I visited a firm that builds cordless hand-held pool vacuums for a large pool-equipment brand. The pump body and pole exist. They need the wheeled, brushed floor head that plugs into the body: 30,000 a year. The brand reopens the contract every year, so they want assembly without adjustment, and bought items that follow common standards.

**Use**
- Works in 0.15 to 2 m of chlorinated water, on tile or vinyl liner, and is left in the sun.
- Sinks by itself and drains when lifted out.
- The pole leans back 15 to 70° from upright. Under a 30 N push along it, the head must stay flat on the floor.
- Clears fittings that stand 8 mm proud of the floor.
- The pump draws 98 litres a minute. Wet leaves bunch up, so a 15 mm ball must pass from mouth to body at every working angle.

**Abuse**
- Users lean on the pole with 100 N and tip the head onto its front.
- Users lever a wedged head sideways, with 10 N at the end of a 1.5 m pole.

**Size**
- At most 250 × 210 mm in plan at any pole angle, without the pump body, and 250 g dry.

**Joint to the pump body (already tooled)**
- The inlet takes a straight-sided oval of 53 × 32.5 mm, 37 mm deep. Its rim slants 15°, lower at the front.
- In its front wall is a retaining edge, 1 mm off the inserted part's face and 27.5 mm from that part's end.
- The joint must hold a 50 N pull, yet release to one wet thumb at no more than 20 N.

**Service**
- A dealer must be able to change worn wheels and brushes with a screwdriver.

## Design

**1. Keep the push between the wheels**

The push acts along the pole, through the neck's pivot. With the drag at floor level, its line must meet the floor between the front and rear wheels, or the head tips.

I set the pivot 26.5 mm above the floor. At 70° the line lands 26.5 · tan 70° = 73 mm ahead of the pivot, and the nose wheel's axle is 84 mm ahead. At 15° it lands 7 mm ahead, still in front of the rear axle. A pivot on top of the head, 46 mm up, would put the line 126 mm ahead and tip it.

Three wheels beat four, because three always stand on an uneven floor. The rear track is 187 mm. This gives a rounded triangle with its point forward. The nose wheel stands 4 mm proud of the skirt, so it meets a wall first. The rim and sole sit 11 mm up, which clears the 8 mm fittings.

**2. A hollow barrel as both hinge and water way**

A bellows would seal better, but it would still need a hinge beside it to carry the side load. Instead the neck ends in a cross barrel, 30 mm in diameter and 61 mm long, which turns in the sole's throat. A window in the barrel faces the mouth through the whole swing, from 8 to 78°.

- At 70° the narrowest way lies between the throat's front wall and the window's rear edge: about 17.5 mm.
- The neck's bore is about 1,190 mm², so 98 l/min runs at 1.4 m/s.
- The only seal is a narrow gap round the barrel. It opens at the front as the neck lies down, and some suction is lost there.

**3. Stopping a pole that is leaned on**

Tipping onto the nose wheel gives 100 N × 84 mm = 8.4 N m. The neck's foot meets its stop on a lever of 11.3 mm about the pivot, so the stop takes 743 N.

A stop on the throat's thin roof alone would load a free edge. I turn down a 24 mm wide lip from the shell's opening and tie it to the deck with five ribs, with the roof as a backup. The contact face is 3 mm high, and the neck's front is flat over 20.6 mm: 743 / (20.6 × 3) = 12 MPa. Two cross ribs at each stub take the reaction.

The nose wheel then carries 100 N. Its 3 mm pin spans 18.8 mm between two forks of the shell. Loaded at its middle, it sees 100 × 18.8 / 4 = 470 N mm, or 177 MPa, which stainless 316 carries: even annealed, it yields at about 205 MPa.

**4. Levering a wedged head sideways**

10 N on 1.5 m is 15 N m. The stubs bear about 70.6 mm apart, so each takes 212 N. They are 12 mm thick, moulded on the barrel, with a 1 mm fillet at the root. Each lies in a half-round seat of the sole, and ribs of the shell close it from above.

The four screws stand round the mouth on a 76 × 57.5 mm pattern, so they clamp these seats. Each screw boss enters a 1.5 mm deep socket in the sole, which takes the shear.

**5. A catch that isn't pulled through its own spring**

A finger cut into the neck's wall would carry the 50 N pull through its flexible root. A metal spring adds a piece that can corrode. I use a separate plastic leaf in a window of the neck, shut in by a springy collar.

- The catch is 8 mm wide. With 1 mm engaged, 50 N gives 6 MPa.
- The leaf's tip butts on the window's raked end, so a pull wedges the catch outward.
- A thumb on the collar's pad swings the leaf 3°. At 27 mm from its ears that sinks the catch 1.4 mm, more than the 1 mm engaged.
- The pump body bears on the neck's shoulder, 0.8 mm beyond the collar's edge, so pushing doesn't load the collar.

**6. Letting the hollow flood**

ASA is only about 7 % denser than water, so a few hundredths of a litre of trapped air would float the head. So the space between shell and sole floods through four 6 mm holes below, and air leaves by eight vents of 3 to 5 mm in the hump. Flooded, the head feels no pressure difference at 2 m.

**7. Brushes that can be changed**

Bristles set straight into the sole would scrap the sole when they wear. Four equal strips, each with seven 3 mm tufts, clip into wells instead. Free, the bristles are 0.5 mm longer than the gap to the floor, so they sweep with a light bend.

**8. Materials and moulding**

At 30,000 a year every plastic piece is injection moulded, from seven moulds. Shell, sole, neck, latch and collar are ASA, which keeps its strength and colour in sunlight better than ABS. Wheels and brush strips are PP; the wheels run wet on stainless pins without grease.

**Making**
- Shell: 2 mm wall, 3° draft on the skirt, thin ribs under the gloss. One rear slide forms the two hook windows.
- Sole: everything opens up or down, so there are no slides.
- Neck: two slides, for the bore and the barrel's room.
- Latch: two halves with a stepped parting.
- Collar: two slides, for the pad and the rear window.
- Wheel: two like halves, parted on the crown.
- Brush strip: parted at its face, then tufted.
- Bought: three ISO 2338 pins 3 × 24, four ST2.9 × 22 pan-head screws, and nylon 6.12 tufts. There are no cables, hoses or motors.

**Assembly**
1. Tuft the four strips.
2. Hook the latch into the neck and push the collar down until it snaps.
3. Lay the shell upside down and pass the neck through from inside.
4. Put a pin through each wheel and lay the wheels in the shell's forks.
5. Press the sole in until its two rear hooks snap.
6. Drive the four screws from below.
7. Clip in the brush strips.

For service, undo the four screws, pry the skirt off the two rear hooks at their notches and lift the sole at its pry slots. The wheels then lift out, and a pinch from inside frees a strip.

**Check against the brief**
- Plan size: met, 220 × 152 mm with the neck upright and 220 × 189 mm with it lying down, against 250 × 210 mm.
- Mass: about 200 g estimated against 250 g; to be weighed.
- Pole angle: met by the head alone, 8 to 78° against 15 to 70°; the pump body's room over the trough at 70° is to be checked.
- Flat under the push: met by geometry up to 72°.
- Floor clearance: met, 11 mm against 8 mm; only bristles and wheels reach lower.
- Tile and vinyl liner: grip and marks to be tested with the PP wheels and nylon bristles.
- 15 mm ball: met, about 17.5 mm at the narrowest.
- 0.15 m of water: the neck's end stays under, 109 mm up at 15°; suction to be tested with the pump body.
- 98 l/min: to be tested, because of the gap round the barrel.
- Sinking and draining: to be tested.
- 100 N lean: to be tested. I estimate peaks near 40 MPa round the stop, which leaves little reserve: ASA yields at about 40 to 55 MPa, so the lip and its ribs must be thickened before release.
- Sideways levering: to be tested; about 24 MPa estimated at the stubs' roots.
- Fit in the pump's inlet: missed. The spigot measures 53.2 × 32.6 mm at the shoulder against 53 × 32.5 mm, so its radius must come down by at least 0.12 mm, and the catch must grow by as much to keep 1 mm engaged.
- 50 N pull: to be tested.
- Thumb release: about 10 N estimated against 20 N; to be tested.
- Sun and chlorine: to be tested on moulded samples.
- Screwdriver service: to be tested, since the skirt must be pried off the hooks; even a brush change means opening the head.
- Standard bought items: met for the pins; the screws have a standard thread and head, but supply at 22 mm long is to be confirmed; the tufts come from a brush maker and follow no common standard, so the buyer must be asked.
- Assembly without adjustment: met, every piece goes to a fixed seat or snap, and none has a setting.
- 30,000 a year: suits moulding; not costed.

**Weak spots still open**
- The stop isn't sized for a full pole levered forward while the head is trapped and can't tip. The buyer must say whether it should be; that needs a stronger lip.
- Between its fixings the sole's edge can be pulled open by about a millimetre (estimated). It needs another hook there.
- The collar's lead-in under the neck's shoulder has very little margin at the worst tolerances; its 0.6 mm bevel must grow.
- Sand can reach the plain bearings, whose wear must be tested with it.

design.py (build123d, millimetres) builds the pieces and their assembly, and ends with product, the parts list, where each made piece names the folder of its shop programs. Its other words: bodies: what moves as one, the first standing still; joins: how the copies of a body hold; joints: a tree, each at 0 in the pose drawn; holds_by: the pair that keeps a setting, or hand, or load; flexible: thin and springy; stops: copies that meet at the end of a range; rolls: how it runs on the floor; order: each copy with the way it comes from, and how far; show: about six seconds of the product at work; along: threaded on before the wire is fixed; part_of: the larger machine; limbs: a latch, tab or flap that bends as part of its piece; carries: the load of its use; yearly: how many are made in a year; spec: the ratings, loads, sizes and flows of such a product; turn: leaves its place by turning.

FILE: design.py
"""Its neck plugs into the pump body, whose pole pushes it over the pool's floor."""
import math
from functools import cache

from build123d import *


# Mouldings
WALL = 2.0
THIN_WALL = 1.5  # wells, throat and saddles
RIB = 1.0  # at the tip
BEARING_RIB = 1.2  # over a stub or an axle, or at the stop
DRAFT = 1.0
FINE_DRAFT = 0.6  # ribs, long cores and faces that fit
LEAD_IN = 0.4
PLAY = 0.2  # between mouldings
WIDE_PLAY = 0.3  # a side, round the sole
PIVOT_PLAY = 0.15  # a side
RIM_Z = 11.0  # the skirt's rim and the sole's underside, above the floor
SOLE_TOP = RIM_Z + WALL

# Shell. Half of its stations, from the nose to the middle of the rear edge:
# rim x, y; height of the deck's edge; hump's edge x, y; run and drop of the hump's flank; crown of the deck
STATIONS = [
    (0, -90.5, 29, 0, -67, 2.5, 2.5, 1),
    (13, -89, 29, 7, -65.5, 2.5, 2.5, 1),
    (26, -85, 29, 14, -61, 2.5, 2.5, 1),
    (41, -77, 29, 21.5, -53.5, 3, 3, 1),
    (57, -64.5, 29, 28.5, -44, 3.5, 3.5, 1.5),
    (72, -49.5, 29, 35, -32.5, 4, 4, 1.5),
    (86, -33, 29, 41, -19, 4.5, 4.5, 2),
    (97, -17.5, 29, 45.5, -4.5, 5, 5.5, 2),
    (105, -3, 29, 48.5, 8.5, 5, 6, 2),
    (109.5, 11, 28.5, 50, 18.5, 5, 6.5, 2),
    (108.5, 24, 28, 51, 27, 5, 7, 2),
    (101, 35.5, 28, 51.5, 34, 4.5, 7, 1.5),
    (89.5, 44, 29, 52, 39.5, 4.5, 7, 1),
    (77, 49.5, 30.5, 52, 44, 4, 7, 0.5),
    (66, 53, 32, 52, 47.5, 3.5, 6.5, 0.5),
    (58, 55.5, 33, 51, 50, 2.5, 5, 0.5),
    (50.5, 56.5, 34, 48.5, 51.5, 1.5, 3.5, 0.5),
    (42, 57, 34, 42, 52, 1.2, 3, 0.5),
    (30, 57, 34, 30, 52, 1.2, 3, 0.5),
    (16, 57, 34, 16, 52, 1.2, 3, 0.5),
    (0, 57, 34, 0, 52, 1.2, 3, 0.5),
]
SKIRT_DRAFT = 3.0
EDGE_ROUND = 4.5  # from the skirt to the deck
FOOT_BLEND = 7.0  # from the deck to the hump's flank
RIDGE = [(-96, 36.5), (-67, 40), (-43, 42), (-21, 44), (0, 45.5), (16, 46), (33, 45.5), (47, 43.5), (64, 39)]  # y, z of the hump's top
DISH = [(-40, 45, 50), (-24, 41.5, 55), (-8, 40, 78), (8, 41, 130), (24, 42, 220), (40, 40.5, 230), (56, 36, 215), (72, 30, 215)]  # y, lowest z, radius across
DISH_W = 98.0
OPENING_W, OPENING_FRONT, OPENING_R = 58.5, -15.5, 17.0
TROUGH_W, TROUGH_FRONT, TROUGH_R = 59.0, 20.0, 17.0
TROUGH_FLOOR, TROUGH_WALL = 15.0, 1.8  # the collar lies down on this floor
NOTCH_W, NOTCH_BACK, NOTCH_CORNER = 14.0, -83.5, 2.0
VENTS = [(12, -43, 5), (33, -21, 4), (45, 15.5, 3.5), (49, 47, 3)]  # x, y, diameter: air leaves here as the head floods
HOOKS = [(71.5, 52)]  # each wing of the sole snaps into a window of the rear skirt
HOOK_BARB, HOOK_H, HOOK_RAMP = 0.8, 2.5, 30.0
KEYS = [(24, -85.5), (95, -20.5)]  # plain keys where a window would show, since the moulds have no lifters
KEY_W, KEY_DEPTH = 6.0, 1.2
LEDGES = [(35, -80.5), (76, -45), (102, -9), (109, 8), (94, 42), (54, 56)]  # the sole's edge bears on them
LEDGE_DEPTH = 3.0
STOP_W = 24.0  # the neck's front stop is a turned-down lip of the opening, which leads the pole's moment into the deck
STOP_LIP = [(-12.45, 34.8), (-12.7, 37.8), (-15.5, 39.6), (-18, 39.6), (-18, 38.5)]  # y, z; its face lies flat on the neck's foot
STOP_RIBS, STOP_RIB_PITCH, STOP_RIB_END = 5, 4.2, (-62, 38.5)  # they stand on the sole's hood, and run out under the deck

# Screws: ST2.9 pan heads, from below
SCREW_X, SCREW_YS = 38.0, (29.0, -28.5)
SCREW_D, SCREW_L = 2.9, 22.0  # 2.4 diameters of full thread in the boss
SCREW_HEAD_D, SCREW_HEAD_H = 5.5, 2.4
SCREW_SEAT = RIM_Z + 3.2
COUNTERBORE_D, CLEARANCE_D = 7.5, 3.5
BOSS_D, PILOT_D, PILOT_TOPS = 6.0, 2.4, (43.0, 39.5)
TOWER_D, BOSS_SOCKET = 9.0, 1.5  # each boss stands in a socket of the sole's tower, which locates it and takes the shear
SCREWS = [(side * SCREW_X, y) for y in SCREW_YS for side in (1, -1)]

# Pivot
PIVOT_Y, PIVOT_Z = 3.5, 26.5
LEAN = 29.0  # of the neck, back from upright
UPRIGHT, LYING = 8.0, 78.3  # leans at which the foot meets the stop and the collar meets the trough
BARREL_R, BARREL_L = 15.0, 61.0
BARREL_WALL, BARREL_END_WALL = 2.2, 3.0
STUB_D, STUB_END, STUB_FILLET = 12.0, 40.5, 1.0  # both stubs are moulded on the barrel
STUB_SLOT_W, STUB_SLOT_XS, STUB_CROWN = 4.0, (32.0, 38.0), 3.0  # cored from below, where the saddle carries it all along
THRUST = 0.3  # cone of the barrel's ends, whose middle bears on the cheeks
WINDOW_FRONT, WINDOW_BACK = -8.8, 11.7  # open to the mouth at every lean
WINDOW_FLARE = (12.0, 18.0, -10.5)  # from x to x its front edge runs out to this y, so that the barrel's wall stays even
KEEPER_X, KEEPER_L = 32.6, 18.0  # a second rib holds each stub down close to the barrel
JAW_Y = 6.5  # a cross rib before and behind each stub takes the stop's reaction along its whole length

# Sole
MOUTH_W, MOUTH_FRONT, MOUTH_BACK = 62.5, -19.0, 17.5
POCKET_ENDS = (40.5, -44.5)  # under the two saddles; one is wider than the other
HOOD_TOP, HOOD_BACK = 33.0, -6.0  # roof and cheeks of the throat, which leave a narrow gap round the barrel
HOOD_LIP_T, HOOD_ROOT_T = 2.5, 3.0  # the roof backs up the front stop
GUSSET_X = 7.8  # two gussets tie the hood to the nose wheel's well
LIP_Y = 14.0  # the mouth's rear lip, half a millimetre off the barrel
DRAINS, DRAIN_D = [(51.5, 13), (25, -55.5)], 6.0
PRY_SLOTS, PRY_W, PRY_DEPTH = [(83, -36.5)], 5.5, 1.3
SOLE_RIBS = [  # x, y and top at each end; they tie the wings and the nose to the screw towers and the throat
    ((38, 29, 26), (86, 32, 22.5)),
    ((41.5, 0, 26), (86, 0, 22.5)),
    ((71.5, 31, 23), (71.5, 35.5, 19.5)),
    ((41, -20, 26), (88, -20, 16)),
    ((38, -28.5, 26), (38, -20, 26)),
    ((38, 29, 26), (38, 18, 26)),
    ((38, -28.5, 26), (38, -42, 19.5)),
    ((38, -28.5, 26), (7.8, -65, 22.5)),
    ((38, -28.5, 26), (0, -28.5, 26)),
]

# Wheels
WHEEL_D, WHEEL_W, CROWN = 28.0, 10.0, 2.0
TYRE_BORE, SPOKES = 22.5, 4
HUB_D, HUB_L = 6.4, 13.4
AXLE_D, AXLE_L, AXLE_PLAY = 3.0, 24.0, 0.2  # ISO 2338 pin, 23.5 to 24.5 long
AXLE_Z = WHEEL_D / 2
NOSE_AXLE_Y, REAR_AXLE_Y, TRACK = -80.5, 16.0, 187.0
WELL_W, WELL_L, WELL_TOP = 14.0, 31.0, 23.0
CROSS_SLOT_L, CROSS_SLOT_W = 22.0, 4.2  # under each axle
CROSS_SLOT_NECK = 2.0  # sand falls through, the axle can't: it is laid in from above, and the shell shuts it in
BED_L, BED_TOP = AXLE_L + 0.8, 15.2  # between rigid end walls
FORK_X, FORK_W, FORK_WEB = 9.4, 8.0, 6.0  # a fork of the shell stands on each end of the axle and carries the load
WHEELS = [(0, NOSE_AXLE_Y), (TRACK / 2, REAR_AXLE_Y), (-TRACK / 2, REAR_AXLE_Y)]

# Brushes
STRIP_L, STRIP_W, STRIP_H, STRIP_FACE = 48.5, 8.5, 6.7, 1.8
STRIP_Z = RIM_Z + 0.8
STRIP_PLACES = [(56.5, 41, 0), (38, -46, -20)]  # x, y, angle; the strip's own x points outward
TUFTS, TUFT_PITCH, TUFT_D = 7, 7.0, 3.0
TUFT_DEPTH, TUFT_BOSS_D = 5.0, 5.0
TUFT_L = 16.8  # as they stand on the floor: free, the bristles are 0.5 longer and bend
CLIP_X, CLIP_W, CLIP_T, CLIP_BARB = 18.0, 3.0, 1.2, 0.8  # two clips near each end, with square barbs
NUB_W, NUB_DEPTH, NUB_X = 1.4, 0.7, 15.0  # three nubs key the strip in its well

# Neck, in its own frame: the pivot along x, the tube along z, the latch toward -y.
# Its sections are ovals: two half circles whose centres lie FLAT to each side.
FLAT = 10.3
SLANT = 15.0  # of the tube's end, the shoulder and the collar
NECK_TOP, SHOULDER, LEDGE = 85.3, 48.3, 28.0  # heights on the axis
TAPER_Z = 40.0  # the height at which the next four radii hold
SPIGOT_R, SEAT_R, COLLAR_R, BORE_R = 16.4, 17.1, 18.6, 14.0
FOOT_R = 17.8
FOOT_FRONT = [12.5, 15.3, 16.9, 17.6]  # the foot tucks in to the barrel: its depth at the first steps
FOOT_STEP, FOOT_STEPS = 3.0, 12
FOOT_BACK = 11.0  # its back slopes in to this, so that it can lie down
BORE_FOOT = [(-8, 8.0, 8.5), (-3, 11.0, 9.0), (2, 12.0, 9.3), (9, 13.6, 10.6)]  # z, front, back
COLLAR_H, COLLAR_PLAY = 19.5, 0.15
BARB_W, BARB_Z, BARB_L, BARB_H = 8.0, 41.0, 3.0, 0.7  # holds the collar at the back

# Latch: a leaf that fills a window in the neck's front wall. Its toe hooks under the wall, it bends over two ears, and the collar shuts it in.
# A pull on the catch doesn't pass through the leaf: the plate's tip butts on the window's raked end, which wedges the catch outward.
LEAF_W, LEAF_FOOT, LEAF_TIP = 11.5, 24.5, 60.5  # a fine seam runs round leaf and plate, so that they can move
LEAF_T = 2.2
TIP_RAKE, TIP_GAP = 10.0, 0.4
TOE_END, TOE_T, TOE_TIP_T = 16.0, 1.8, 1.3
EAR_SPAN, EAR_L = 17.0, 4.0  # each rocks on its middle
BAR_Z, BAR_L, BAR_PRELOAD = 42.3, 2.5, 0.3  # the pad bears on this cross bar, whose ends stop the stroke
PLATE_W, PLATE_Z, PLATE_H, PLATE_TIP_H = 24.0, 53.5, 0.8, 0.3
CATCH_W, CATCH_H, CATCH_LAND, CATCH_RAMP = 8.0, 2.0, 2.5, 2.3  # the pump's inlet clears plate and guides by 0.2, and takes 1.0 of the catch
CATCH_HOOK = 10.0  # degrees of undercut
GUIDE_X, GUIDE_Z, GUIDE_W, GUIDE_L, GUIDE_H = 11.0, 59.5, 2.0, 5.0, 0.8
BEAD_X, BEAD_TOP, BEAD_H = 10.5, 49.5, 0.2
SLOT_W, SLOT_L = 1.0, 2.5  # beside the leaf, just below the plate
LATCH_SWING = 3.0

# The collar is a closed, springy band. A thumb on its pad bends the front in, onto the latch.
PAD_SIDE = [(15.0, 24.7), (14.8, 33.0), (11.1, 40.8)]  # x, z of its curved side
FIELD_SIDE, FIELD_DEPTH = [(16.4, 22.0), (16.4, 33.0), (11.5, 43.5)], 0.25  # the pad stands in a sunken field
RELIEF_R, RELIEF_FLAT = 15.3, 13.2  # behind the band's front the neck is flattened, over 44 mm
RELIEF_TOP = [(12, 43.1), (17, 43.5), (23, 44.6)]  # x, z, just over the band's edge
COLLAR_BEVEL = 0.6  # inside the band's upper edge: it leads the band in under the neck's shoulder

UP = (Align.CENTER, Align.CENTER, Align.MIN)


def slope(degrees):
    return math.tan(math.radians(degrees))


def both_sides(spots):
    return [(side * x, y) for x, y in spots for side in (1, -1)]


def pad(sketch, z0, z1, draft=FINE_DRAFT):
    """A sketch that stands at z0 and narrows toward z1, or widens if the draft is negative."""
    return extrude(sketch.moved(Location((0, 0, z0))), amount=z1 - z0, taper=draft, mode=Mode.PRIVATE)


def block(x0, x1, y0, y1, z0, z1, draft=FINE_DRAFT, corner=0.0):
    with BuildSketch() as plan:
        with Locations(((x0 + x1) / 2, (y0 + y1) / 2)):
            Rectangle(abs(x1 - x0), abs(y1 - y0))
        if corner:
            fillet(plan.vertices(), corner)
    return pad(plan.sketch, z0, z1, draft)


def oval(length, width, z0, z1, draft=FINE_DRAFT):
    with BuildSketch() as plan:
        SlotOverall(length, width)
    return pad(plan.sketch, z0, z1, draft)


def post(d, z0, z1, draft=FINE_DRAFT):
    return Solid.make_cone(d / 2, d / 2 - (z1 - z0) * slope(draft), z1 - z0, Plane.XY.offset(z0))


def across(outline, x0, x1):
    """An outline of (y, z) points, drawn out along x."""
    return Solid.extrude(Face(Wire.make_polygon([(x0, y, z) for y, z in outline])), (x1 - x0, 0, 0))


# Shell


def ring(half):
    """A closed curve from its right half; it starts in the middle of the rear edge."""
    points = [*half[::-1], *(Vector(-p.X, p.Y, p.Z) for p in half[1:-1])]
    return Wire([Edge.make_spline(points, periodic=True, parameters=list(range(len(points) + 1)))])


def headings(half):
    """The direction of a ring at each of its stations, from the nose toward the rear."""
    run = [Vector(-half[1].X, half[1].Y, half[1].Z), *half, Vector(-half[-2].X, half[-2].Y, half[-2].Z)]
    return [(after - before).normalized() for before, after in zip(run, run[2:])]


def inward(half):
    return [Vector(-h.Y, h.X, 0).normalized() for h in headings(half)]


def rim(inset=0.0, z=RIM_Z):
    points = [Vector(x, y, z) for x, y, *_ in STATIONS]
    return [p + n * inset for p, n in zip(points, inward(points))]


def on_rim(spots):
    """Places on the rim, on both sides: x runs along it and y inward."""
    edge = ring(rim()).edge()
    points = [edge.closest_points(Vertex(x, y, RIM_Z))[0] for x, y in both_sides(spots)]
    return [Location(Plane((p.X, p.Y, 0), x_dir=-edge.tangent_at(p), z_dir=(0, 0, 1))) for p in points]


@cache
def hull_profiles():
    """For each station, points and slopes from the top of the skirt over the rounded edge, the deck and the hump's flank."""
    ridge = Edge.make_spline([Vector(0, y, z) for y, z in RIDGE])
    foot, crest = rim(), [Vector(x, y, ridge.intersect(Plane.ZX.offset(y))[0].Z) for _, _, _, x, y, *_ in STATIONS]
    up, profiles = Vector(0, 0, 1), []
    for base, n, top, m, (_, _, edge_z, _, _, run, drop, crown) in zip(foot, inward(foot), crest, inward(crest), STATIONS):
        skirt = up + n * slope(SKIRT_DRAFT)
        edge, valley = base + skirt * (edge_z - RIM_Z), top - m * run - up * drop
        middle = (edge + valley) / 2 + up * crown
        shoulder = edge + (middle - edge) * min(EDGE_ROUND / (middle - edge).dot(n), 0.6)
        blend = valley + (middle - valley) * min(FOOT_BLEND / (middle - valley).length, 0.6)
        spans = [(edge - skirt * EDGE_ROUND, edge, shoulder), (shoulder, middle, blend), (blend, valley, top + (top - valley) * 0.15)]
        steps = [(span, k / 4) for i, span in enumerate(spans) for k in range(bool(i), 5)]
        profiles.append([(a * (1 - t) ** 2 + b * 2 * t * (1 - t) + c * t * t, (b - a) * (1 - t) + (c - b) * t) for (a, b, c), t in steps])
    return profiles


def hull(wall):
    """Skirt, deck and flank as one body, or the room that lies a wall's thickness inside them and runs past the rim."""
    levels = []
    for level in zip(*hull_profiles()):
        points = [p for p, _ in level]
        levels.append([p - h.cross(rise).normalized() * wall for (p, rise), h in zip(level, headings(points))])
    rings = [ring(points) for points in levels]
    bottom, top = ring(rim(wall, RIM_Z - wall * slope(SKIRT_DRAFT))), ring([Vector(p.X, p.Y, 55) for p in levels[-1]])
    bands = [[bottom, rings[0]], rings[0:5], rings[4:9], rings[8:13], [rings[-1], top]]
    faces = [face for band in bands for face in Shell.make_loft(band, ruled=len(band) == 2).faces()]
    return Solid(Shell([Face(bottom), *faces, Face(top)])).fix()


def dish(wall):
    """The shallow bowl round the neck."""
    half, sections = DISH_W / 2, []
    for y, low, radius in DISH:
        z, rise = low - wall, half**2 / (2 * radius)
        bowl = Edge.make_bezier((-half, y, z + rise), (0, y, z - rise), (half, y, z + rise))
        sides = Wire.make_polygon([(half, y, z + rise), (half, y, 80), (-half, y, 80), (-half, y, z + rise)], close=False)
        sections.append(Wire([bowl, *sides.edges()]))
    return Solid.make_loft(sections)


def trough(wall):
    """The channel behind the pivot, into which the neck lies down."""
    half, floor, high = TROUGH_W / 2 + wall, TROUGH_FLOOR - wall, 40
    low_half, high_half = half - TROUGH_R * slope(DRAFT), half + (high - TROUGH_R) * slope(DRAFT)
    with BuildPart() as channel:
        with BuildSketch(Plane.XZ.offset(-TROUGH_FRONT + (0 if wall else 3))) as section:
            Polygon((-low_half, floor), (low_half, floor), (high_half, floor + high), (-high_half, floor + high), align=None)
            fillet(section.vertices().group_by(Axis.Y)[0], TROUGH_R + wall)
        extrude(amount=-60)
        split(bisect_by=Plane((0, TROUGH_FRONT + (1 if wall else -1), floor), z_dir=(0, 1, slope(DRAFT))))
    return channel.part


@cache
def shell_body(wall=0.0):
    top = [(y, z - wall) for y, z in RIDGE]
    with BuildPart() as body:
        add(hull(wall))
        with BuildSketch(Plane.YZ):
            with BuildLine():
                Spline(top)
                Polyline(top[0], (top[0][0], 70), (top[-1][0], 70), top[-1])
            make_face()
        extrude(amount=70, both=True, mode=Mode.SUBTRACT)
        add(dish(wall), mode=Mode.SUBTRACT)
        add(trough(TROUGH_WALL if wall else 0), mode=Mode.SUBTRACT)
    return body.part


def stub_seat(way):
    """Half of a plain bearing for the stubs, open upward (1) or downward (-1), with a lead-in."""
    r = STUB_D / 2 + PIVOT_PLAY
    with BuildPart() as seat:
        with BuildSketch(Plane.YZ):
            with Locations((PIVOT_Y, PIVOT_Z)):
                Circle(r)
                Polygon(*[(side * (r + out), way * z) for side, out, z in ((-1, 0.8, 1), (-1, -0.4, -1.5), (1, -0.4, -1.5), (1, 0.8, 1))][::way], align=None)
        extrude(amount=50, both=True)
    return seat.part


def axle_seat(way):
    """Half of a seat for an axle, open upward (1) or downward (-1), with a lead-in."""
    r = (AXLE_D + AXLE_PLAY) / 2
    z, flare = AXLE_Z + AXLE_D / 2 - r, [(r, 0), (r + 0.02, 0.6), (r + LEAD_IN, 1.3), (r + LEAD_IN + 0.2, 12 if way > 0 else 2)]
    with BuildPart() as seat:
        with BuildSketch(Plane.YZ):
            with Locations((0, z)):
                Circle(r)
                Polygon(*[(way * y, way * h) for y, h in flare], *[(-way * y, way * h) for y, h in flare[::-1]], align=None)
        extrude(amount=BED_L / 2, both=True)
    return seat.part


def axle_forks():
    """Two forks with their webs, which stand on the sole and over the axle's ends."""
    half = BEARING_RIB / 2
    with BuildPart() as forks:
        for side in (1, -1):
            add(block(side * (FORK_X - half), side * (FORK_X + half), -FORK_W / 2, FORK_W / 2, SOLE_TOP, 40, -FINE_DRAFT))
            add(block(side * FORK_X, side * (FORK_X + FORK_WEB), -RIB / 2, RIB / 2, AXLE_Z + AXLE_D / 2 + PLAY, 40, -FINE_DRAFT))
        add(axle_seat(-1), mode=Mode.SUBTRACT)
    return forks.part


def front_stop():
    """The lip that the neck's foot meets, and the ribs that tie it to the deck."""
    (face, low), (_, high), half, foot = *STOP_LIP[:2], BEARING_RIB / 2, HOOD_TOP + PLAY / 4
    rib = [(face - 0.8, low + 1), (face - 1, foot), (MOUTH_FRONT - WALL, foot), STOP_RIB_END, (STOP_RIB_END[0], 45), (OPENING_FRONT - 1, 45), (OPENING_FRONT - 1, high)]
    with BuildPart() as stop:
        add(across(STOP_LIP, -STOP_W / 2, STOP_W / 2))
        with GridLocations(STOP_RIB_PITCH, 0, STOP_RIBS, 1):
            add(across(rib, -WALL, WALL) & block(-half, half, STOP_RIB_END[0] - 1, 0, HOOD_TOP, 50, -FINE_DRAFT))
    return stop.part


@cache
def shell_room():
    """The hollow of the shell, less what stands in it"""
    half, boss_end = BEARING_RIB / 2, PIVOT_Z - BOSS_SOCKET
    with BuildPart() as inside:
        for side in (1, -1):  # a rib from boss to boss, a keeper and two jaws close each stub's bearing
            add(block(side * SCREW_X - half, side * SCREW_X + half, *SCREW_YS, PIVOT_Z + PLAY, 50, -FINE_DRAFT))
            add(block(side * (KEEPER_X - half), side * (KEEPER_X + half), PIVOT_Y - KEEPER_L / 2, PIVOT_Y + KEEPER_L / 2, PIVOT_Z + PLAY, 50, -FINE_DRAFT))
            for y in (PIVOT_Y - JAW_Y, PIVOT_Y + JAW_Y):
                add(block(side * KEEPER_X, side * STUB_END, y - half, y + half, PIVOT_Z + PLAY, 50, -FINE_DRAFT))
        add(stub_seat(-1), mode=Mode.SUBTRACT)
        for y, top in zip(SCREW_YS, PILOT_TOPS):
            with Locations((SCREW_X, y), (-SCREW_X, y)):
                add(post(BOSS_D, boss_end, 50, -FINE_DRAFT))
                add(post(PILOT_D, boss_end, top), mode=Mode.SUBTRACT)
                add(post(PILOT_D + 2 * LEAD_IN, boss_end, PIVOT_Z + 0.5, DRAFT), mode=Mode.SUBTRACT)  # leads the screw in, and spares the boss's end
        add(front_stop())
        with Locations(*WHEELS):
            add(axle_forks())
        with Locations(*on_rim(KEYS)):
            for side in (1, -1):  # each key is a pair of thin ribs, which leave no sink on the gloss
                add(block(side * (KEY_W / 2 - RIB), side * KEY_W / 2, 1, WALL + KEY_DEPTH, RIM_Z, 36, -FINE_DRAFT))
        with Locations(*on_rim(LEDGES)):
            add(block(-RIB / 2, RIB / 2, 1, WALL + LEDGE_DEPTH, SOLE_TOP, 42, -FINE_DRAFT))
    with BuildPart() as room:
        add(shell_body(WALL))
        add(inside.part, mode=Mode.SUBTRACT)
    return room.part


@cache
def shell_openings():
    """The neck's opening, the eight vents and the nose wheel's notch."""
    with BuildPart() as cuts:
        with BuildSketch(Plane.XY.offset(30)) as opening:
            with Locations((0, OPENING_FRONT)):
                Rectangle(OPENING_W, TROUGH_FRONT - OPENING_FRONT, align=(Align.CENTER, Align.MIN))
            fillet(opening.vertices().group_by(Axis.Y)[0], OPENING_R)
            for x, y, d in VENTS:
                with Locations((x, y), (-x, y)):
                    Circle(d / 2)
        extrude(amount=20)
        add(front_stop(), mode=Mode.SUBTRACT)
        with Locations(Location((0, NOTCH_BACK - 15, 0), (0, 0, 90))):
            add(oval(30.4, NOTCH_W + 0.4, RIM_Z - 1, 40))
        with BuildSketch(Plane.XZ.offset(-NOTCH_BACK + 1)):  # the notch's lower corners are round
            with Locations((0, RIM_Z + NOTCH_CORNER)):
                Rectangle(NOTCH_W + 2 * NOTCH_CORNER, NOTCH_CORNER + 1, align=(Align.CENTER, Align.MAX))
            with Locations(*both_sides([(NOTCH_W / 2 + NOTCH_CORNER, RIM_Z + NOTCH_CORNER - 0.1)])):
                Circle(NOTCH_CORNER, mode=Mode.SUBTRACT)
        extrude(amount=10)
    return cuts.part


def hook_windows():
    """Drawn out straight to the rear."""
    half, top = KEY_W / 2 + PLAY, SOLE_TOP + HOOK_H + WIDE_PLAY
    sill = Face(Wire.make_polygon([(x, WALL + 0.5, z) for x, z in ((-half, SOLE_TOP), (half, SOLE_TOP), (half, top), (-half, top))]))
    return [Solid.extrude(sill.moved(place), (0, 15, 0)) for place in on_rim(HOOKS)]


def make_shell():
    with BuildPart() as shell:
        add(shell_body())
        add(shell_room(), mode=Mode.SUBTRACT)
        add(shell_openings(), mode=Mode.SUBTRACT)
        add(hook_windows(), mode=Mode.SUBTRACT)
    return shell.part


# Sole

STRIPS = [Location((x, y, 0), (0, 0, angle)) for x, y, angle in STRIP_PLACES] + [Location((-x, y, 0), (0, 0, 180 - angle)) for x, y, angle in STRIP_PLACES]
STRIP_ROOF = STRIP_Z + STRIP_H
HOOD_LIP = PIVOT_Y - BARREL_R - 2 * PLAY


def nubs(z0, z1, play=0.0):
    """The three ribs in a brush's well, or with play their notches in the strip."""
    half, side, end = NUB_W / 2 + play, STRIP_W / 2 + PLAY - NUB_DEPTH - play, STRIP_L / 2 + PLAY - NUB_DEPTH - play
    return [
        block(-end - 2, -end, -half, half, z0, z1, -FINE_DRAFT),
        *(block(NUB_X - half, NUB_X + half, way * side, way * (side + 2), z0, z1, -FINE_DRAFT) for way in (1, -1)),
    ]


def wheel_well():
    """A wheel's pocket, and the necked slot under its axle."""
    half = [(CROSS_SLOT_W / 2, RIM_Z - 1), (CROSS_SLOT_W / 2, RIM_Z), (CROSS_SLOT_NECK / 2, RIM_Z + 0.7), (CROSS_SLOT_NECK / 2, SOLE_TOP)]
    with BuildPart() as well:
        add(block(-WELL_W / 2, WELL_W / 2, -WELL_L / 2, WELL_L / 2, RIM_Z - 1, WELL_TOP + 1, corner=1.5))
        add(across([*half, *((-y, z) for y, z in half[::-1])], -CROSS_SLOT_L / 2, CROSS_SLOT_L / 2))
    return well.part


def brush_well():
    with BuildPart() as well:
        add(oval(STRIP_L + 2 * PLAY, STRIP_W + 2 * PLAY, RIM_Z - 1, STRIP_ROOF))
        for x, side in ((x, side) for x in (CLIP_X, -CLIP_X) for side in (1, -1)):  # windows for the strip's clips
            add(block(x - CLIP_W / 2 - 0.6, x + CLIP_W / 2 + 0.6, side * (STRIP_W / 2 - CLIP_T - 1), side * (STRIP_W / 2 + PLAY + 0.05), RIM_Z - 1, STRIP_ROOF + THIN_WALL + 1))
        add(nubs(RIM_Z, STRIP_ROOF + 1), mode=Mode.SUBTRACT)
    return well.part


@cache
def sole_hollows():
    """All that is open to the underside."""
    below = RIM_Z - 1
    throat = [(MOUTH_FRONT - 1, below), (MOUTH_BACK, below), (MOUTH_BACK, RIM_Z + 0.5), (LIP_Y, TROUGH_FLOOR - THIN_WALL), (LIP_Y - 0.2, HOOD_TOP + 1), (HOOD_LIP + 0.03, HOOD_TOP + 1), (HOOD_LIP, HOOD_TOP - HOOD_LIP_T), (MOUTH_FRONT - 1, HOOD_TOP - HOOD_ROOT_T)]
    with BuildPart() as hollows:
        for end in POCKET_ENDS:
            add(block(math.copysign(MOUTH_W / 2 + THIN_WALL, end), end, MOUTH_FRONT, MOUTH_BACK, below, PIVOT_Z - THIN_WALL))
        with Locations((0, PIVOT_Y, PIVOT_Z)):
            Cylinder(STUB_D / 2 + THIN_WALL, 100, rotation=(0, 90, 0), mode=Mode.SUBTRACT)
        add(block(-MOUTH_W / 2, MOUTH_W / 2, MOUTH_FRONT, MOUTH_BACK + 1, below, HOOD_TOP + 2) & across(throat, -MOUTH_W, MOUTH_W))
        with Locations(*WHEELS):
            add(wheel_well())
        with Locations(*STRIPS):
            add(brush_well())
        with Locations(*SCREWS):
            add(post(COUNTERBORE_D, below, SCREW_SEAT, DRAFT))
            add(post(CLEARANCE_D, SCREW_SEAT, PIVOT_Z + 1))
        with Locations(*both_sides(DRAINS)):
            add(post(DRAIN_D, below, SOLE_TOP + 1, DRAFT))
    return hollows.part


def hook():
    """It reaches over its notch into the skirt's window, and its ramp spreads the skirt on the way in."""
    root, tip, seat, top = WALL + WIDE_PLAY + KEY_DEPTH + PLAY, WALL + WALL * slope(SKIRT_DRAFT) - HOOK_BARB, SOLE_TOP + 0.05, SOLE_TOP + HOOK_H
    ramp = [(tip, seat), (tip + 0.01, seat + 0.5), (tip + (HOOK_H - 0.5) * slope(HOOK_RAMP), top)]
    return across([(root, SOLE_TOP - 1), (root, seat), *ramp, (root + WALL - 0.1, top), (root + WALL, SOLE_TOP - 1)], PLAY - KEY_W / 2, KEY_W / 2 - PLAY)


def sole_rib(start, end):
    run, high = Vector(*end[:2]) - Vector(*start[:2]), max(start[2], end[2])
    half = RIB / 2 + (high - SOLE_TOP) * slope(FINE_DRAFT)
    side = across([(0, RIM_Z), (run.length + 1, RIM_Z), (run.length + 1, end[2]), (0, start[2])], -WALL, WALL)
    rib = side & block(-half, half, 0, run.length + 0.5, SOLE_TOP - 1, high + 1)
    return rib.moved(Location(start[:2], math.degrees(math.atan2(-run.X, run.Y))))


def make_sole():
    gap = WALL + WIDE_PLAY
    front, back, cheek = MOUTH_FRONT - WALL, MOUTH_BACK + THIN_WALL, MOUTH_W / 2 + THIN_WALL
    with BuildPart() as sole:
        add(block(-120, 120, -100, 70, RIM_Z, SOLE_TOP))
        # Throat, saddles and hood
        add(block(POCKET_ENDS[1] - THIN_WALL, POCKET_ENDS[0] + THIN_WALL, front, back, RIM_Z, PIVOT_Z))
        add(block(-cheek, cheek, front, HOOD_BACK, RIM_Z, HOOD_TOP))
        add(block(-MOUTH_W / 2, MOUTH_W / 2, LIP_Y - 1, back + 1, TROUGH_FLOOR, HOOD_TOP, -FINE_DRAFT), mode=Mode.SUBTRACT)
        add(across([(HOOD_LIP + 0.4, HOOD_TOP - 2), (HOOD_LIP + 0.4, HOOD_TOP + 1), (HOOD_LIP - 0.6, HOOD_TOP + 1)], -MOUTH_W / 2 + 1, MOUTH_W / 2 - 1), mode=Mode.SUBTRACT)  # the lip is bevelled to the neck's foot
        add(stub_seat(1), mode=Mode.SUBTRACT)
        with Locations((0, PIVOT_Y, PIVOT_Z)):  # room for the stubs' fillets
            for side in (1, -1):
                add(Solid.make_cone(STUB_D / 2 + STUB_FILLET, STUB_D / 2, STUB_FILLET, Plane((side * (BARREL_L / 2 + LEAD_IN), 0, 0), z_dir=(side, 0, 0))), mode=Mode.SUBTRACT)
        # Wells, axle beds, screw towers and ribs
        bed = (AXLE_D + AXLE_PLAY) / 2 + THIN_WALL
        with Locations(*WHEELS):
            add(block(-WELL_W / 2 - THIN_WALL, WELL_W / 2 + THIN_WALL, -WELL_L / 2 - THIN_WALL, WELL_L / 2 + THIN_WALL, RIM_Z, WELL_TOP, corner=3))
            for side in (1, -1):
                add(block(side * (FORK_X + BEARING_RIB / 2 + WIDE_PLAY), side * (BED_L / 2 + WALL), -bed, bed, RIM_Z, BED_TOP))
            add(axle_seat(1), mode=Mode.SUBTRACT)
        with Locations(*STRIPS):
            add(oval(STRIP_L + 2 * THIN_WALL, STRIP_W + 2 * THIN_WALL, RIM_Z, STRIP_ROOF + THIN_WALL))
        for start, end in SOLE_RIBS:
            rib = sole_rib(start, end)
            add([rib, rib.mirror(Plane.YZ)])
        with Locations(*SCREWS):
            add(post(COUNTERBORE_D + 2 * THIN_WALL, RIM_Z, SCREW_SEAT + WALL, DRAFT))
            add(post(TOWER_D, RIM_Z, PIVOT_Z))
            add(post(BOSS_D + PLAY, PIVOT_Z - BOSS_SOCKET, PIVOT_Z, -DRAFT), mode=Mode.SUBTRACT)
            add(post(BOSS_D + PLAY, PIVOT_Z - LEAD_IN, PIVOT_Z, -40), mode=Mode.SUBTRACT)
        nose, half = NOSE_AXLE_Y + WELL_L / 2 - 2, RIB / 2 + (HOOD_TOP - SOLE_TOP) * slope(FINE_DRAFT)
        gusset = across([(nose, RIM_Z), (front + 1, RIM_Z), (front + 1, HOOD_TOP), (front, HOOD_TOP), (nose, WELL_TOP - 1)], -WALL, WALL)
        with Locations((GUSSET_X, 0), (-GUSSET_X, 0)):
            add(gusset & block(-half, half, nose - 1, 0, SOLE_TOP - 1, HOOD_TOP))
        # The outline follows the inside of the skirt
        add(Solid.make_loft([ring(rim(gap + (z - RIM_Z) * slope(SKIRT_DRAFT), z)) for z in (RIM_Z - 1, HOOD_TOP + 1)], ruled=True), mode=Mode.INTERSECT)
        with Locations(*on_rim(KEYS + HOOKS)):
            add(block(-KEY_W / 2 - PLAY, KEY_W / 2 + PLAY, 0, gap + KEY_DEPTH, RIM_Z - 1, SOLE_TOP + 1, -DRAFT), mode=Mode.SUBTRACT)
        with Locations(*on_rim(HOOKS)):
            add(hook())
        with Locations(*on_rim(PRY_SLOTS)):
            add(block(-PRY_W / 2, PRY_W / 2, 0, gap + PRY_DEPTH, RIM_Z - 1, SOLE_TOP + 1, -DRAFT), mode=Mode.SUBTRACT)
        add(sole_hollows(), mode=Mode.SUBTRACT)
    return sole.part


# Wheels and brushes


def make_wheel():
    bore, hub, side, web = AXLE_D / 2 + AXLE_PLAY / 2, HUB_D / 2, WHEEL_W / 2, THIN_WALL / 2
    mouth = bore + HUB_L / 2 * slope(FINE_DRAFT)
    with BuildPart() as wheel:
        with BuildSketch(Plane.XZ):
            with BuildLine():
                half = [(mouth, HUB_L / 2 - LEAD_IN), (mouth + LEAD_IN, HUB_L / 2), (hub - 0.1, HUB_L / 2), (hub, web), (TYRE_BORE / 2 - 0.2, web), (TYRE_BORE / 2, side), (WHEEL_D / 2 - CROWN, side)]
                Polyline(*((r, -z) for r, z in half[::-1]), (bore, 0), *half)
                ThreePointArc(half[-1], (WHEEL_D / 2, 0), (WHEEL_D / 2 - CROWN, -side))
            make_face()
        revolve(axis=Axis.Z)
        spoke = block(hub - 0.6, TYRE_BORE / 2 + 0.3, -RIB / 2 - 0.05, RIB / 2 + 0.05, 0, side - 0.5)
        with PolarLocations(0, SPOKES):
            add([spoke, spoke.mirror(Plane.XY)])
    return wheel.part


def make_axle():
    with BuildPart() as axle:
        Cylinder(AXLE_D / 2, AXLE_L, align=UP)
        chamfer(axle.edges().filter_by(GeomType.CIRCLE), 0.3)
    return axle.part


TUFT_XS = [(k - (TUFTS - 1) / 2) * TUFT_PITCH for k in range(TUFTS)]
CLIP_SEAT = STRIP_H + THIN_WALL + PLAY / 2  # the barbs catch on the roof of the well; with the head open, a pinch frees a worn strip


def make_brush_strip():
    """Its face lies at z = 0, and the tufts hang below it."""
    side = STRIP_W / 2
    clip = [(side - CLIP_T, 0), (side, 0), (side + 0.08, CLIP_SEAT), (side + CLIP_BARB, CLIP_SEAT), (side + CLIP_BARB - 0.05, CLIP_SEAT + 0.5), (side - 0.2, CLIP_SEAT + 2.4), (side - CLIP_T + 0.15, CLIP_SEAT + 2.4)]
    with BuildPart() as strip:
        add(oval(STRIP_L, STRIP_W, 0, STRIP_FACE, DRAFT))
        add(nubs(-1, STRIP_FACE + 1, PLAY), mode=Mode.SUBTRACT)
        # Bosses, web and clips
        add(block(TUFT_XS[0], TUFT_XS[-1], -RIB / 2 - 0.1, RIB / 2 + 0.1, 1, STRIP_H - 1))
        for x, way in ((x, way) for x in (CLIP_X, -CLIP_X) for way in (1, -1)):
            add(across([(way * y, z) for y, z in clip], x - CLIP_W, x + CLIP_W) & block(x - CLIP_W / 2, x + CLIP_W / 2, -STRIP_W, STRIP_W, 0, 2 * STRIP_H))
        with Locations(*((x, 0) for x in TUFT_XS)):
            add(post(TUFT_BOSS_D, 1, STRIP_H))
            add(post(TUFT_D, 0, TUFT_DEPTH), mode=Mode.SUBTRACT)
            add(post(TUFT_D + 2 * LEAD_IN, 0, 2 * LEAD_IN, 45), mode=Mode.SUBTRACT)
    return strip.part


def make_tuft():
    """A bundle of nylon filaments, folded over its staple; drawn as its envelope"""
    with BuildPart() as tuft:
        Cylinder(TUFT_D / 2, TUFT_L, align=UP)
    return tuft.part


# Neck, latch and collar


def slanted(z):
    return Plane((0, 0, z), x_dir=(1, 0, 0), z_dir=(0, -slope(SLANT), 1))


def radius_at(r, z):
    return r - (z - TAPER_Z) * slope(FINE_DRAFT)


def tube(r, z0, z1):
    """A solid oval that has the radius r at TAPER_Z and narrows upward."""
    return oval(2 * (FLAT + radius_at(r, z0)), 2 * radius_at(r, z0), z0, z1)


def neck_section(z, side, front, back):
    """An oval whose front and back halves may be flattened."""
    corners = [((FLAT, -front), (FLAT + side, -front), (FLAT + side, 0)), ((FLAT + side, 0), (FLAT + side, back), (FLAT, back))]
    corners += [[(-x, y) for x, y in corner[::-1]] for corner in corners[::-1]]
    arcs = [Edge.make_bezier(*((x, y, z) for x, y in corner), weights=[1, math.sqrt(0.5), 1]) for corner in corners]
    return Wire([*arcs[:2], Edge.make_line(arcs[1] @ 1, arcs[2] @ 0), *arcs[2:], Edge.make_line(arcs[3] @ 1, arcs[0] @ 0)])


def panel(side, grow=0.0):
    """The outline of the collar's pad or of its field, drawn out through the front half of the neck."""
    (x0, z0), (x1, z1), (x2, z2) = side
    right = [(x0 + grow, z0 - grow), (x1 + grow, z1), (x2 + grow * 0.6, z2 + grow)]
    with BuildPart() as prism:
        with BuildSketch(Plane.XZ.offset(10)):
            with BuildLine():
                arcs = [ThreePointArc(*((way * x, z) for x, z in right)) for way in (1, -1)]
                Line(arcs[0] @ 0, arcs[1] @ 0)
                Line(arcs[0] @ 1, arcs[1] @ 1)
            make_face()
        extrude(amount=15)
    return prism.part


def face_at(high, z):
    """The point (y, z) that stands so high above the spigot's front face."""
    return -radius_at(SPIGOT_R, z) - high, z


def on_face(profile, x, width):
    """A feature on the spigot's front face, from its (height above the face, z) points."""
    points = [face_at(*point) for point in profile]
    return across([(1 - SPIGOT_R, profile[0][1]), *points, (1 - SPIGOT_R, profile[-1][1])], x - width / 2, x + width / 2)


ROCKER_Z, EAR_TOP = LEAF_FOOT + EAR_L / 2, LEAF_FOOT + EAR_L


def barrel():
    """The cross barrel with both its stubs."""
    root, r = BARREL_L / 2 + THRUST, STUB_D / 2
    half = [(BARREL_L / 2 - LEAD_IN, BARREL_R), (BARREL_L / 2, BARREL_R - LEAD_IN), (root, r), (STUB_END - LEAD_IN, r), (STUB_END, r - LEAD_IN), (STUB_END, 0)]
    with BuildPart() as drum:
        with BuildSketch() as outline:
            Polygon(*half[::-1], *((-x, y) for x, y in half), align=None)
            fillet([v for v in outline.vertices() if math.isclose(abs(v.X), root)], STUB_FILLET)
        revolve(axis=Axis.X)
    return drum.part


def barrel_room():
    """All that opens toward the barrel's window: the room between its end walls, and a slot in each stub."""
    end, below, (flare_from, flare_to, flare_y) = BARREL_L / 2 - BARREL_END_WALL, -BARREL_R - 1, WINDOW_FLARE
    half = [(flare_from, WINDOW_FRONT), (flare_to, flare_y), (end, flare_y), (end, WINDOW_BACK)]
    with BuildSketch() as window:
        Polygon(*half, *((-x, y) for x, y in half[::-1]), align=None)
    with BuildPart() as room:
        Cylinder(BARREL_R - BARREL_WALL, BARREL_L, rotation=(0, 90, 0))
        Box(BARREL_L, 2 * BARREL_R, -below, align=(Align.CENTER, Align.CENTER, Align.MAX))
        add(pad(window.sketch, below, BARREL_R), mode=Mode.INTERSECT)
        for side in (1, -1):
            add(block(*(side * x for x in STUB_SLOT_XS), -STUB_SLOT_W / 2, STUB_SLOT_W / 2, STUB_D / 2 - STUB_CROWN, below, -FINE_DRAFT, corner=1.5))
    return room.part


def bore_at(z):
    return BORE_R + (z - TAPER_Z) * slope(FINE_DRAFT)


def neck_bore():
    r = bore_at(LEDGE)
    rows = [(z, bore_at(z), front, back) for z, front, back in BORE_FOOT] + [(LEDGE, r, r, r)]
    foot = Solid.make_loft([neck_section(*row) for row in rows], ruled=True)
    return foot + oval(2 * (FLAT + r), 2 * r, LEDGE, NECK_TOP + 10, -FINE_DRAFT)


def raked_tip(high, gap=0.0):
    """A point (y, z) of the leaf's tip, or of the window's end on which it butts."""
    return face_at(high, LEAF_TIP)[0], LEAF_TIP + gap + high * slope(TIP_RAKE)


def pad_relief():
    """The room into which the collar's front bends."""
    half = [(RELIEF_TOP[-1][0], LEDGE - 10), *RELIEF_TOP[::-1]]
    with BuildPart() as relief:
        with BuildSketch(Plane.XZ.offset(10)):
            Polygon(*half, *((-x, z) for x, z in half[::-1]), align=None)
        extrude(amount=10)
        split(bisect_by=slanted(LEDGE), keep=Keep.TOP)
        add(oval(2 * (RELIEF_FLAT + RELIEF_R), 2 * RELIEF_R, 0, SHOULDER, 0), mode=Mode.SUBTRACT)
    return relief.part


def latch_window():
    """For the leaf, its plate and the two slots below it."""
    half, foot, sill = LEAF_W / 2 + PLAY, LEAF_FOOT - PLAY, PLATE_Z - WIDE_PLAY
    with BuildPart() as window:
        add(across([face_at(-5, foot), face_at(3, foot), raked_tip(3, TIP_GAP), raked_tip(-5, TIP_GAP)], -half, half))
        with BuildSketch(Plane.XZ.offset(10)):
            with Locations((0, sill)):
                Rectangle(PLATE_W + 2 * PLAY, GUIDE_Z - sill, align=(Align.CENTER, Align.MIN))
            with Locations((0, PLATE_Z)):
                Rectangle(LEAF_W + 2 * SLOT_W, SLOT_L, align=(Align.CENTER, Align.MAX))
        extrude(amount=10)
    return window.part


@cache
def neck_outside():
    fronts = FOOT_FRONT + [FOOT_R] * (FOOT_STEPS + 1 - len(FOOT_FRONT))
    rows = [(k * FOOT_STEP, FOOT_R, front, FOOT_BACK + (FOOT_R - FOOT_BACK) * k / (FOOT_STEPS - 1)) for k, front in enumerate(fronts)]
    with BuildPart() as spigot:
        add(tube(SPIGOT_R, LEDGE, NECK_TOP + 10))
        split(bisect_by=slanted(NECK_TOP), keep=Keep.BOTTOM)
        chamfer(spigot.faces().sort_by(Axis.Z)[-1].edges(), 0.3)
    with BuildPart() as neck:
        add(Solid.make_loft([neck_section(*row) for row in rows]).split(slanted(LEDGE), keep=Keep.BOTTOM))
        add(tube(SEAT_R, LEDGE - 10, SHOULDER + 10).split(slanted(SHOULDER), keep=Keep.BOTTOM).split(slanted(LEDGE), keep=Keep.TOP))
        add(spigot.part)
        add(barrel())
        # Guide blocks above the latch's plate, and two low beads below it
        for side in (1, -1):
            add(on_face([(GUIDE_H, GUIDE_Z), (GUIDE_H, GUIDE_Z + GUIDE_L - LEAD_IN), (GUIDE_H - LEAD_IN, GUIDE_Z + GUIDE_L)], side * GUIDE_X, GUIDE_W))
            add(on_face([(BEAD_H, TAPER_Z), (BEAD_H, BEAD_TOP)], side * BEAD_X, GUIDE_W))
        back = radius_at(SEAT_R, BARB_Z)
        add(across([(back - 1, BARB_Z), (back + BARB_H, BARB_Z), (back + BARB_H, BARB_Z + 0.5), (back - 0.2, BARB_Z + BARB_L), (back - 1, BARB_Z + BARB_L)], -BARB_W / 2, BARB_W / 2))
        add(pad_relief(), mode=Mode.SUBTRACT)
        add(latch_window(), mode=Mode.SUBTRACT)
    return neck.part


def make_neck():
    with BuildPart() as neck:
        add(neck_outside())
        for hollow in (neck_bore(), barrel_room()):  # the water's way
            add(hollow, mode=Mode.SUBTRACT)
    return neck.part

def make_latch():
    (low, low_front, _), step = BORE_FOOT[-1], SEAT_R - SPIGOT_R
    wall = low_front + (bore_at(LEDGE) - low_front) * (TOE_END - low) / (LEDGE - low)  # the bore, where the toe bears on it
    shoulder = SHOULDER - SEAT_R * slope(SLANT)
    bar_back = -RELIEF_R - (BAR_Z - ROCKER_Z) * slope(LATCH_SWING)
    bar_front = -radius_at(SEAT_R + COLLAR_PLAY, BAR_Z) - BAR_PRELOAD
    wing_top, hook = GUIDE_Z - TIP_GAP - PLAY, (CATCH_H - PLATE_H) * slope(CATCH_HOOK)
    wing_top_h = PLATE_H + (PLATE_TIP_H - PLATE_H) * (wing_top - PLATE_Z) / (LEAF_TIP - PLATE_Z)
    toe = [(TOE_T - wall, ROCKER_Z), (TOE_T - wall, LEAF_FOOT), (TOE_TIP_T - wall, TOE_END), (LEAD_IN - wall, TOE_END), (-wall, TOE_END + LEAD_IN), (-wall, LEAF_FOOT)]
    front = [face_at(0, LEAF_FOOT), face_at(0, BAR_Z - BAR_L), face_at(step, BAR_Z - BAR_L), face_at(step, shoulder), face_at(0, shoulder + step * slope(SLANT)), face_at(0, PLATE_Z), face_at(PLATE_H, PLATE_Z)]
    with BuildPart() as latch:
        add(across([*toe, *front, raked_tip(PLATE_TIP_H), raked_tip(-LEAF_T), face_at(-LEAF_T, EAR_TOP + 1)], -LEAF_W / 2, LEAF_W / 2))
        add(across([face_at(-THIN_WALL, PLATE_Z), face_at(PLATE_H, PLATE_Z), face_at(wing_top_h, wing_top), face_at(-THIN_WALL, wing_top)], -PLATE_W / 2, PLATE_W / 2))
        add(on_face([(PLATE_H, PLATE_Z), (CATCH_H, PLATE_Z - hook), (CATCH_H, PLATE_Z + CATCH_LAND), (PLATE_TIP_H, PLATE_Z + CATCH_LAND + CATCH_RAMP)], 0, CATCH_W))
        # The ears, and the cross bar with a lead-in for the collar
        add(across([(-RELIEF_R, LEAF_FOOT), face_at(0, LEAF_FOOT), face_at(0, EAR_TOP), (-RELIEF_R - PLAY, EAR_TOP), (-RELIEF_R, ROCKER_Z)], -EAR_SPAN / 2, EAR_SPAN / 2))
        add(across([(bar_back, BAR_Z - BAR_L), (bar_front, BAR_Z - BAR_L), (bar_front, BAR_Z - 1), (bar_front + LEAD_IN, BAR_Z), (bar_back, BAR_Z)], -EAR_SPAN / 2, EAR_SPAN / 2))
    return latch.part


def barb_window():
    return across([(10, BARB_Z - PLAY), (25, BARB_Z - PLAY), (25, BARB_Z + BARB_L + PLAY), (10, BARB_Z + BARB_L + PLAY)], -BARB_W / 2 - PLAY, BARB_W / 2 + PLAY)


def make_collar():
    span = (LEDGE - 10, SHOULDER + 10)
    with BuildPart() as collar:
        add(tube(COLLAR_R, *span))
        add(tube(SEAT_R + COLLAR_PLAY, *span), mode=Mode.SUBTRACT)
        split(bisect_by=slanted(LEDGE), keep=Keep.TOP)
        split(bisect_by=slanted(LEDGE + COLLAR_H), keep=Keep.BOTTOM)
        ends = collar.faces().filter_by(slanted(0))
        chamfer([*ends.sort_by(Axis.Z)[0].inner_wires()[0].edges(), *ends.sort_by(Axis.Z)[1].outer_wire().edges()], 0.3)
        chamfer(collar.faces().filter_by(slanted(0)).sort_by(Axis.Z)[-1].inner_wires()[0].edges(), COLLAR_BEVEL)
        add(panel(FIELD_SIDE) - panel(PAD_SIDE) - tube(COLLAR_R - FIELD_DEPTH, *span), mode=Mode.SUBTRACT)
        add(barb_window(), mode=Mode.SUBTRACT)
    return collar.part


def make_screw():
    r, head = SCREW_D / 2, SCREW_HEAD_D / 2
    with BuildPart() as screw:
        with BuildSketch(Plane.XZ):
            Polygon((0, -SCREW_L), (0.3, -SCREW_L), (r, 2.3 - SCREW_L), (r, 0), (head, 0), (head, 1.4), (1.8, SCREW_HEAD_H), (0, SCREW_HEAD_H), align=None)
        revolve(axis=Axis.Z)
        with BuildSketch(Plane.XY.offset(SCREW_HEAD_H)):
            Rectangle(3.0, 0.7)
            Rectangle(0.7, 3.0)
        extrude(amount=-1.3, mode=Mode.SUBTRACT)
    return screw.part


NECK_PLACE = Location((0, PIVOT_Y, PIVOT_Z), (-LEAN, 0, 0))

if __name__ == "__main__":
    wheel, axle, strip, tuft, screw = make_wheel(), make_axle(), make_brush_strip(), make_tuft(), make_screw()
    assembly = Compound(children=[
        Location((0, 0, 0)) * make_shell(),  # Shell-1
        Location((0, 0, 0)) * make_sole(),  # Sole-1
        NECK_PLACE * make_neck(),  # Neck-1
        NECK_PLACE * make_latch(),  # Latch-1
        NECK_PLACE * make_collar(),  # Collar-1
        *[Location((x, y, AXLE_Z), (0, 90, 0)) * wheel for x, y in WHEELS],  # Wheel
        *[Location((x - AXLE_L / 2, y, AXLE_Z), (0, 90, 0)) * axle for x, y in WHEELS],  # Axle
        *[place * Location((0, 0, STRIP_Z)) * strip for place in STRIPS],  # Brush strip
        *[place * Location((x, 0, STRIP_Z + TUFT_DEPTH - TUFT_L)) * tuft for place in STRIPS for x in TUFT_XS],  # Tuft
        *[Location((x, y, SCREW_SEAT), (180, 0, 0)) * screw for x, y in SCREWS],  # Screw
    ])

NECK_UP = [0, math.sin(math.radians(LEAN)), math.cos(math.radians(LEAN))]
NECK_FRONT = [0, -NECK_UP[2], NECK_UP[1]]
PUSH, PULL = 30, 50  # newtons along the pole: on the neck's shoulder, and on the catch
LEAN_ON, SIDE_MOMENT = 100, 15000  # newtons with which a user leans the head onto its nose wheel; N mm across a wedged head, from 10 N on 1.5 m of pole
STOP_ARM = 11.3  # the foot meets the stop on this lever
WHEEL_NAMES = ["nose wheel", "left wheel", "right wheel"]
BRUSHES = [(f"Brush strip-{k + 1}", [f"Tuft-{k * TUFTS + i + 1}" for i in range(TUFTS)]) for k in range(len(STRIPS))]


def on_neck(x, y, z):
    return list((NECK_PLACE * Location((x, y, z))).position)


# The head has no drive, cable or board: the pump, its battery and its switch are in the pump body.
product = {
    "name": "Pool vacuum floor head",
    "part_of": "cordless pool vacuum",
    "yearly": 30000,
    "pieces": {
        "Shell": {"folder": "shell", "material": "ASA", "finish": "white plastic"},
        "Sole": {"folder": "sole", "material": "ASA", "finish": "white plastic"},
        "Neck": {"folder": "neck", "material": "ASA", "finish": "#a9aeb1 plastic"},
        "Latch": {"folder": "latch", "material": "ASA", "finish": "#a9aeb1 plastic"},
        "Collar": {"folder": "collar", "material": "ASA", "finish": "white plastic", "flexible": True},
        "Wheel": {"folder": "wheel", "material": "PP", "finish": "#9a9fa2 plastic"},  # a UV-stabilised grade
        "Brush strip": {"folder": "brush_strip", "material": "PP", "finish": "black plastic"},
        "Tuft": {"bought": "nylon 6.12 bristle tuft 3 mm, 0.25 filament, stapled", "material": "PA6", "finish": "#dcdcda plastic", "grams": 0.1},  # PA6 stands for PA612
        "Axle": {"bought": "ISO2338 3x24", "material": "stainless steel 316", "finish": "stainless steel"},
        "Screw": {"bought": "TAPPING 2.9x22", "material": "stainless steel 316", "finish": "stainless steel"},
    },
    "bodies": {
        "head": ["Shell-1", "Sole-1"],
        "neck": ["Neck-1", "Latch-1", "Collar-1"],
        **{name: [f"Wheel-{k + 1}"] for k, name in enumerate(WHEEL_NAMES)},
    },
    "joins": [
        ["Sole-1", "Shell-1", "snap"],
        ["Collar-1", "Neck-1", "snap"],
        *[[strip, "Sole-1", "snap"] for strip, _ in BRUSHES],
        *[[tuft, strip, "press"] for strip, tufts in BRUSHES for tuft in tufts],  # each is anchored by a staple that bites into the hole's wall
    ],
    "joints": [
        {"name": "neck pitch", "type": "hinge", "on": "head", "moves": "neck", "at": [0, PIVOT_Y, PIVOT_Z], "axis": [-1, 0, 0], "range": [UPRIGHT - LEAN, LYING - LEAN], "holds_by": "posed"},  # it follows the pole freely, and falls into the trough when let go
        *[{"name": name, "type": "hinge", "on": "head", "moves": name, "at": [x, y, AXLE_Z], "axis": [1, 0, 0]} for name, (x, y) in zip(WHEEL_NAMES, WHEELS)],
    ],
    "limbs": [
        {"name": "latch", "of": "Latch-1", "box": [[-PLATE_W, -COLLAR_R, EAR_TOP + 1], [PLATE_W, 2 - BORE_R, LEAF_TIP + 1]],
         "at": on_neck(0, -RELIEF_R, ROCKER_Z), "axis": [-1, 0, 0], "range": [0, LATCH_SWING]},
    ],
    "stops": [
        {"joint": "neck pitch", "at": UPRIGHT - LEAN, "between": ["Neck-1", "Shell-1"]},
        {"joint": "neck pitch", "at": LYING - LEAN, "between": ["Collar-1", "Shell-1"]},
        {"joint": "latch", "at": LATCH_SWING, "between": ["latch", "Neck-1"]},
    ],
    "rolls": {"along": [0, -1, 0], "wheels": [[name, f"Wheel-{k + 1}"] for k, name in enumerate(WHEEL_NAMES)]},
    "order": [
        {"put": ["Shell-1"]},
        {"group": "neck unit", "steps": [
            {"put": ["Neck-1"]},
            {"put": ["Latch-1"], "turn": {"at": on_neck(0, -RELIEF_R, LEAF_FOOT), "axis": [1, 0, 0], "angle": 20}, "path": [[14 * u + 5 * f for u, f in zip(NECK_UP, NECK_FRONT)], [10 * f for f in NECK_FRONT]]},
            {"put": ["Collar-1"], "from": NECK_UP, "travel": 70},
        ]},
        {"put": ["@neck unit"], "path": [[0, 0, -2.5], [-120 * v for v in NECK_UP]]},
        *[step for k, name in enumerate(WHEEL_NAMES) for step in (
            {"group": f"{name} unit", "steps": [{"put": [f"Wheel-{k + 1}"]}, {"put": [f"Axle-{k + 1}"], "from": [1, 0, 0], "travel": AXLE_L}]},
            {"put": [f"@{name} unit"], "from": [0, 0, -1], "travel": 25},
        )],
        {"put": ["Sole-1"], "from": [0, 0, -1], "travel": 40},
        {"put": [f"Screw-{k + 1}" for k in range(len(SCREWS))], "from": [0, 0, -1], "travel": 30},
        *[step for k, (strip, tufts) in enumerate(BRUSHES) for step in (
            {"group": f"brush {k + 1}", "steps": [{"put": [strip]}, {"put": tufts, "from": [0, 0, -1], "travel": 10}]},
            {"put": [f"@brush {k + 1}"], "from": [0, 0, -1], "travel": 15},
        )],
    ],
    "show": [
        {"move": {"roll": 120, "neck pitch": 25}, "seconds": 1.5},
        {"move": {"roll": 220, "neck pitch": LYING - LEAN}, "seconds": 1.2},
        {"move": {"roll": 0, "neck pitch": UPRIGHT - LEAN}, "seconds": 2},
        {"move": {"neck pitch": 0, "latch": LATCH_SWING}, "seconds": 0.8},
        {"move": {"latch": 0}, "seconds": 0.5},
    ],
    "carries": [{"on": ["Sole-1"], "newtons": PUSH}],  # the stubs bear down on the sole; the rest of the push rolls the head
    "spec": {
        "size": [220, 150, None],
        "grams": 200,
        "loads": [
            {"on": "Neck-1", "newtons": PUSH, "way": [-v for v in NECK_UP], "at": on_neck(FLAT + SEAT_R - 0.5, 0, SHOULDER)},
            {"on": "Latch-1", "newtons": PULL, "way": NECK_UP, "at": on_neck(0, *face_at((PLATE_H + CATCH_H) / 2, PLATE_Z))},
            # The front stop, when the pole tips the head onto its nose wheel
            {"on": "Shell-1", "newtons": round(LEAN_ON * (PIVOT_Y - NOSE_AXLE_Y) / STOP_ARM), "way": [0, -1, 0], "at": [0, *STOP_LIP[1]]},
            # A stub, when the pole is levered sideways
            {"on": "Neck-1", "newtons": round(SIDE_MOMENT / (KEEPER_X + SCREW_X)), "way": [-v for v in NECK_UP], "at": on_neck((KEEPER_X + SCREW_X) / 2, 0, STUB_D / 2)},
        ],
        # The pump draws 98 litres a minute, at about 0.02 bar below the pool's pressure
        "flows": [{"of": "water", "bar": 0, "in": [0, MOUTH_FRONT + 5, SOLE_TOP], "out": on_neck(0, 0, NECK_TOP - 8), "open": {"neck pitch": lean - LEAN}, "bore": 15} for lean in (UPRIGHT, LEAN, LYING)],
    },
}
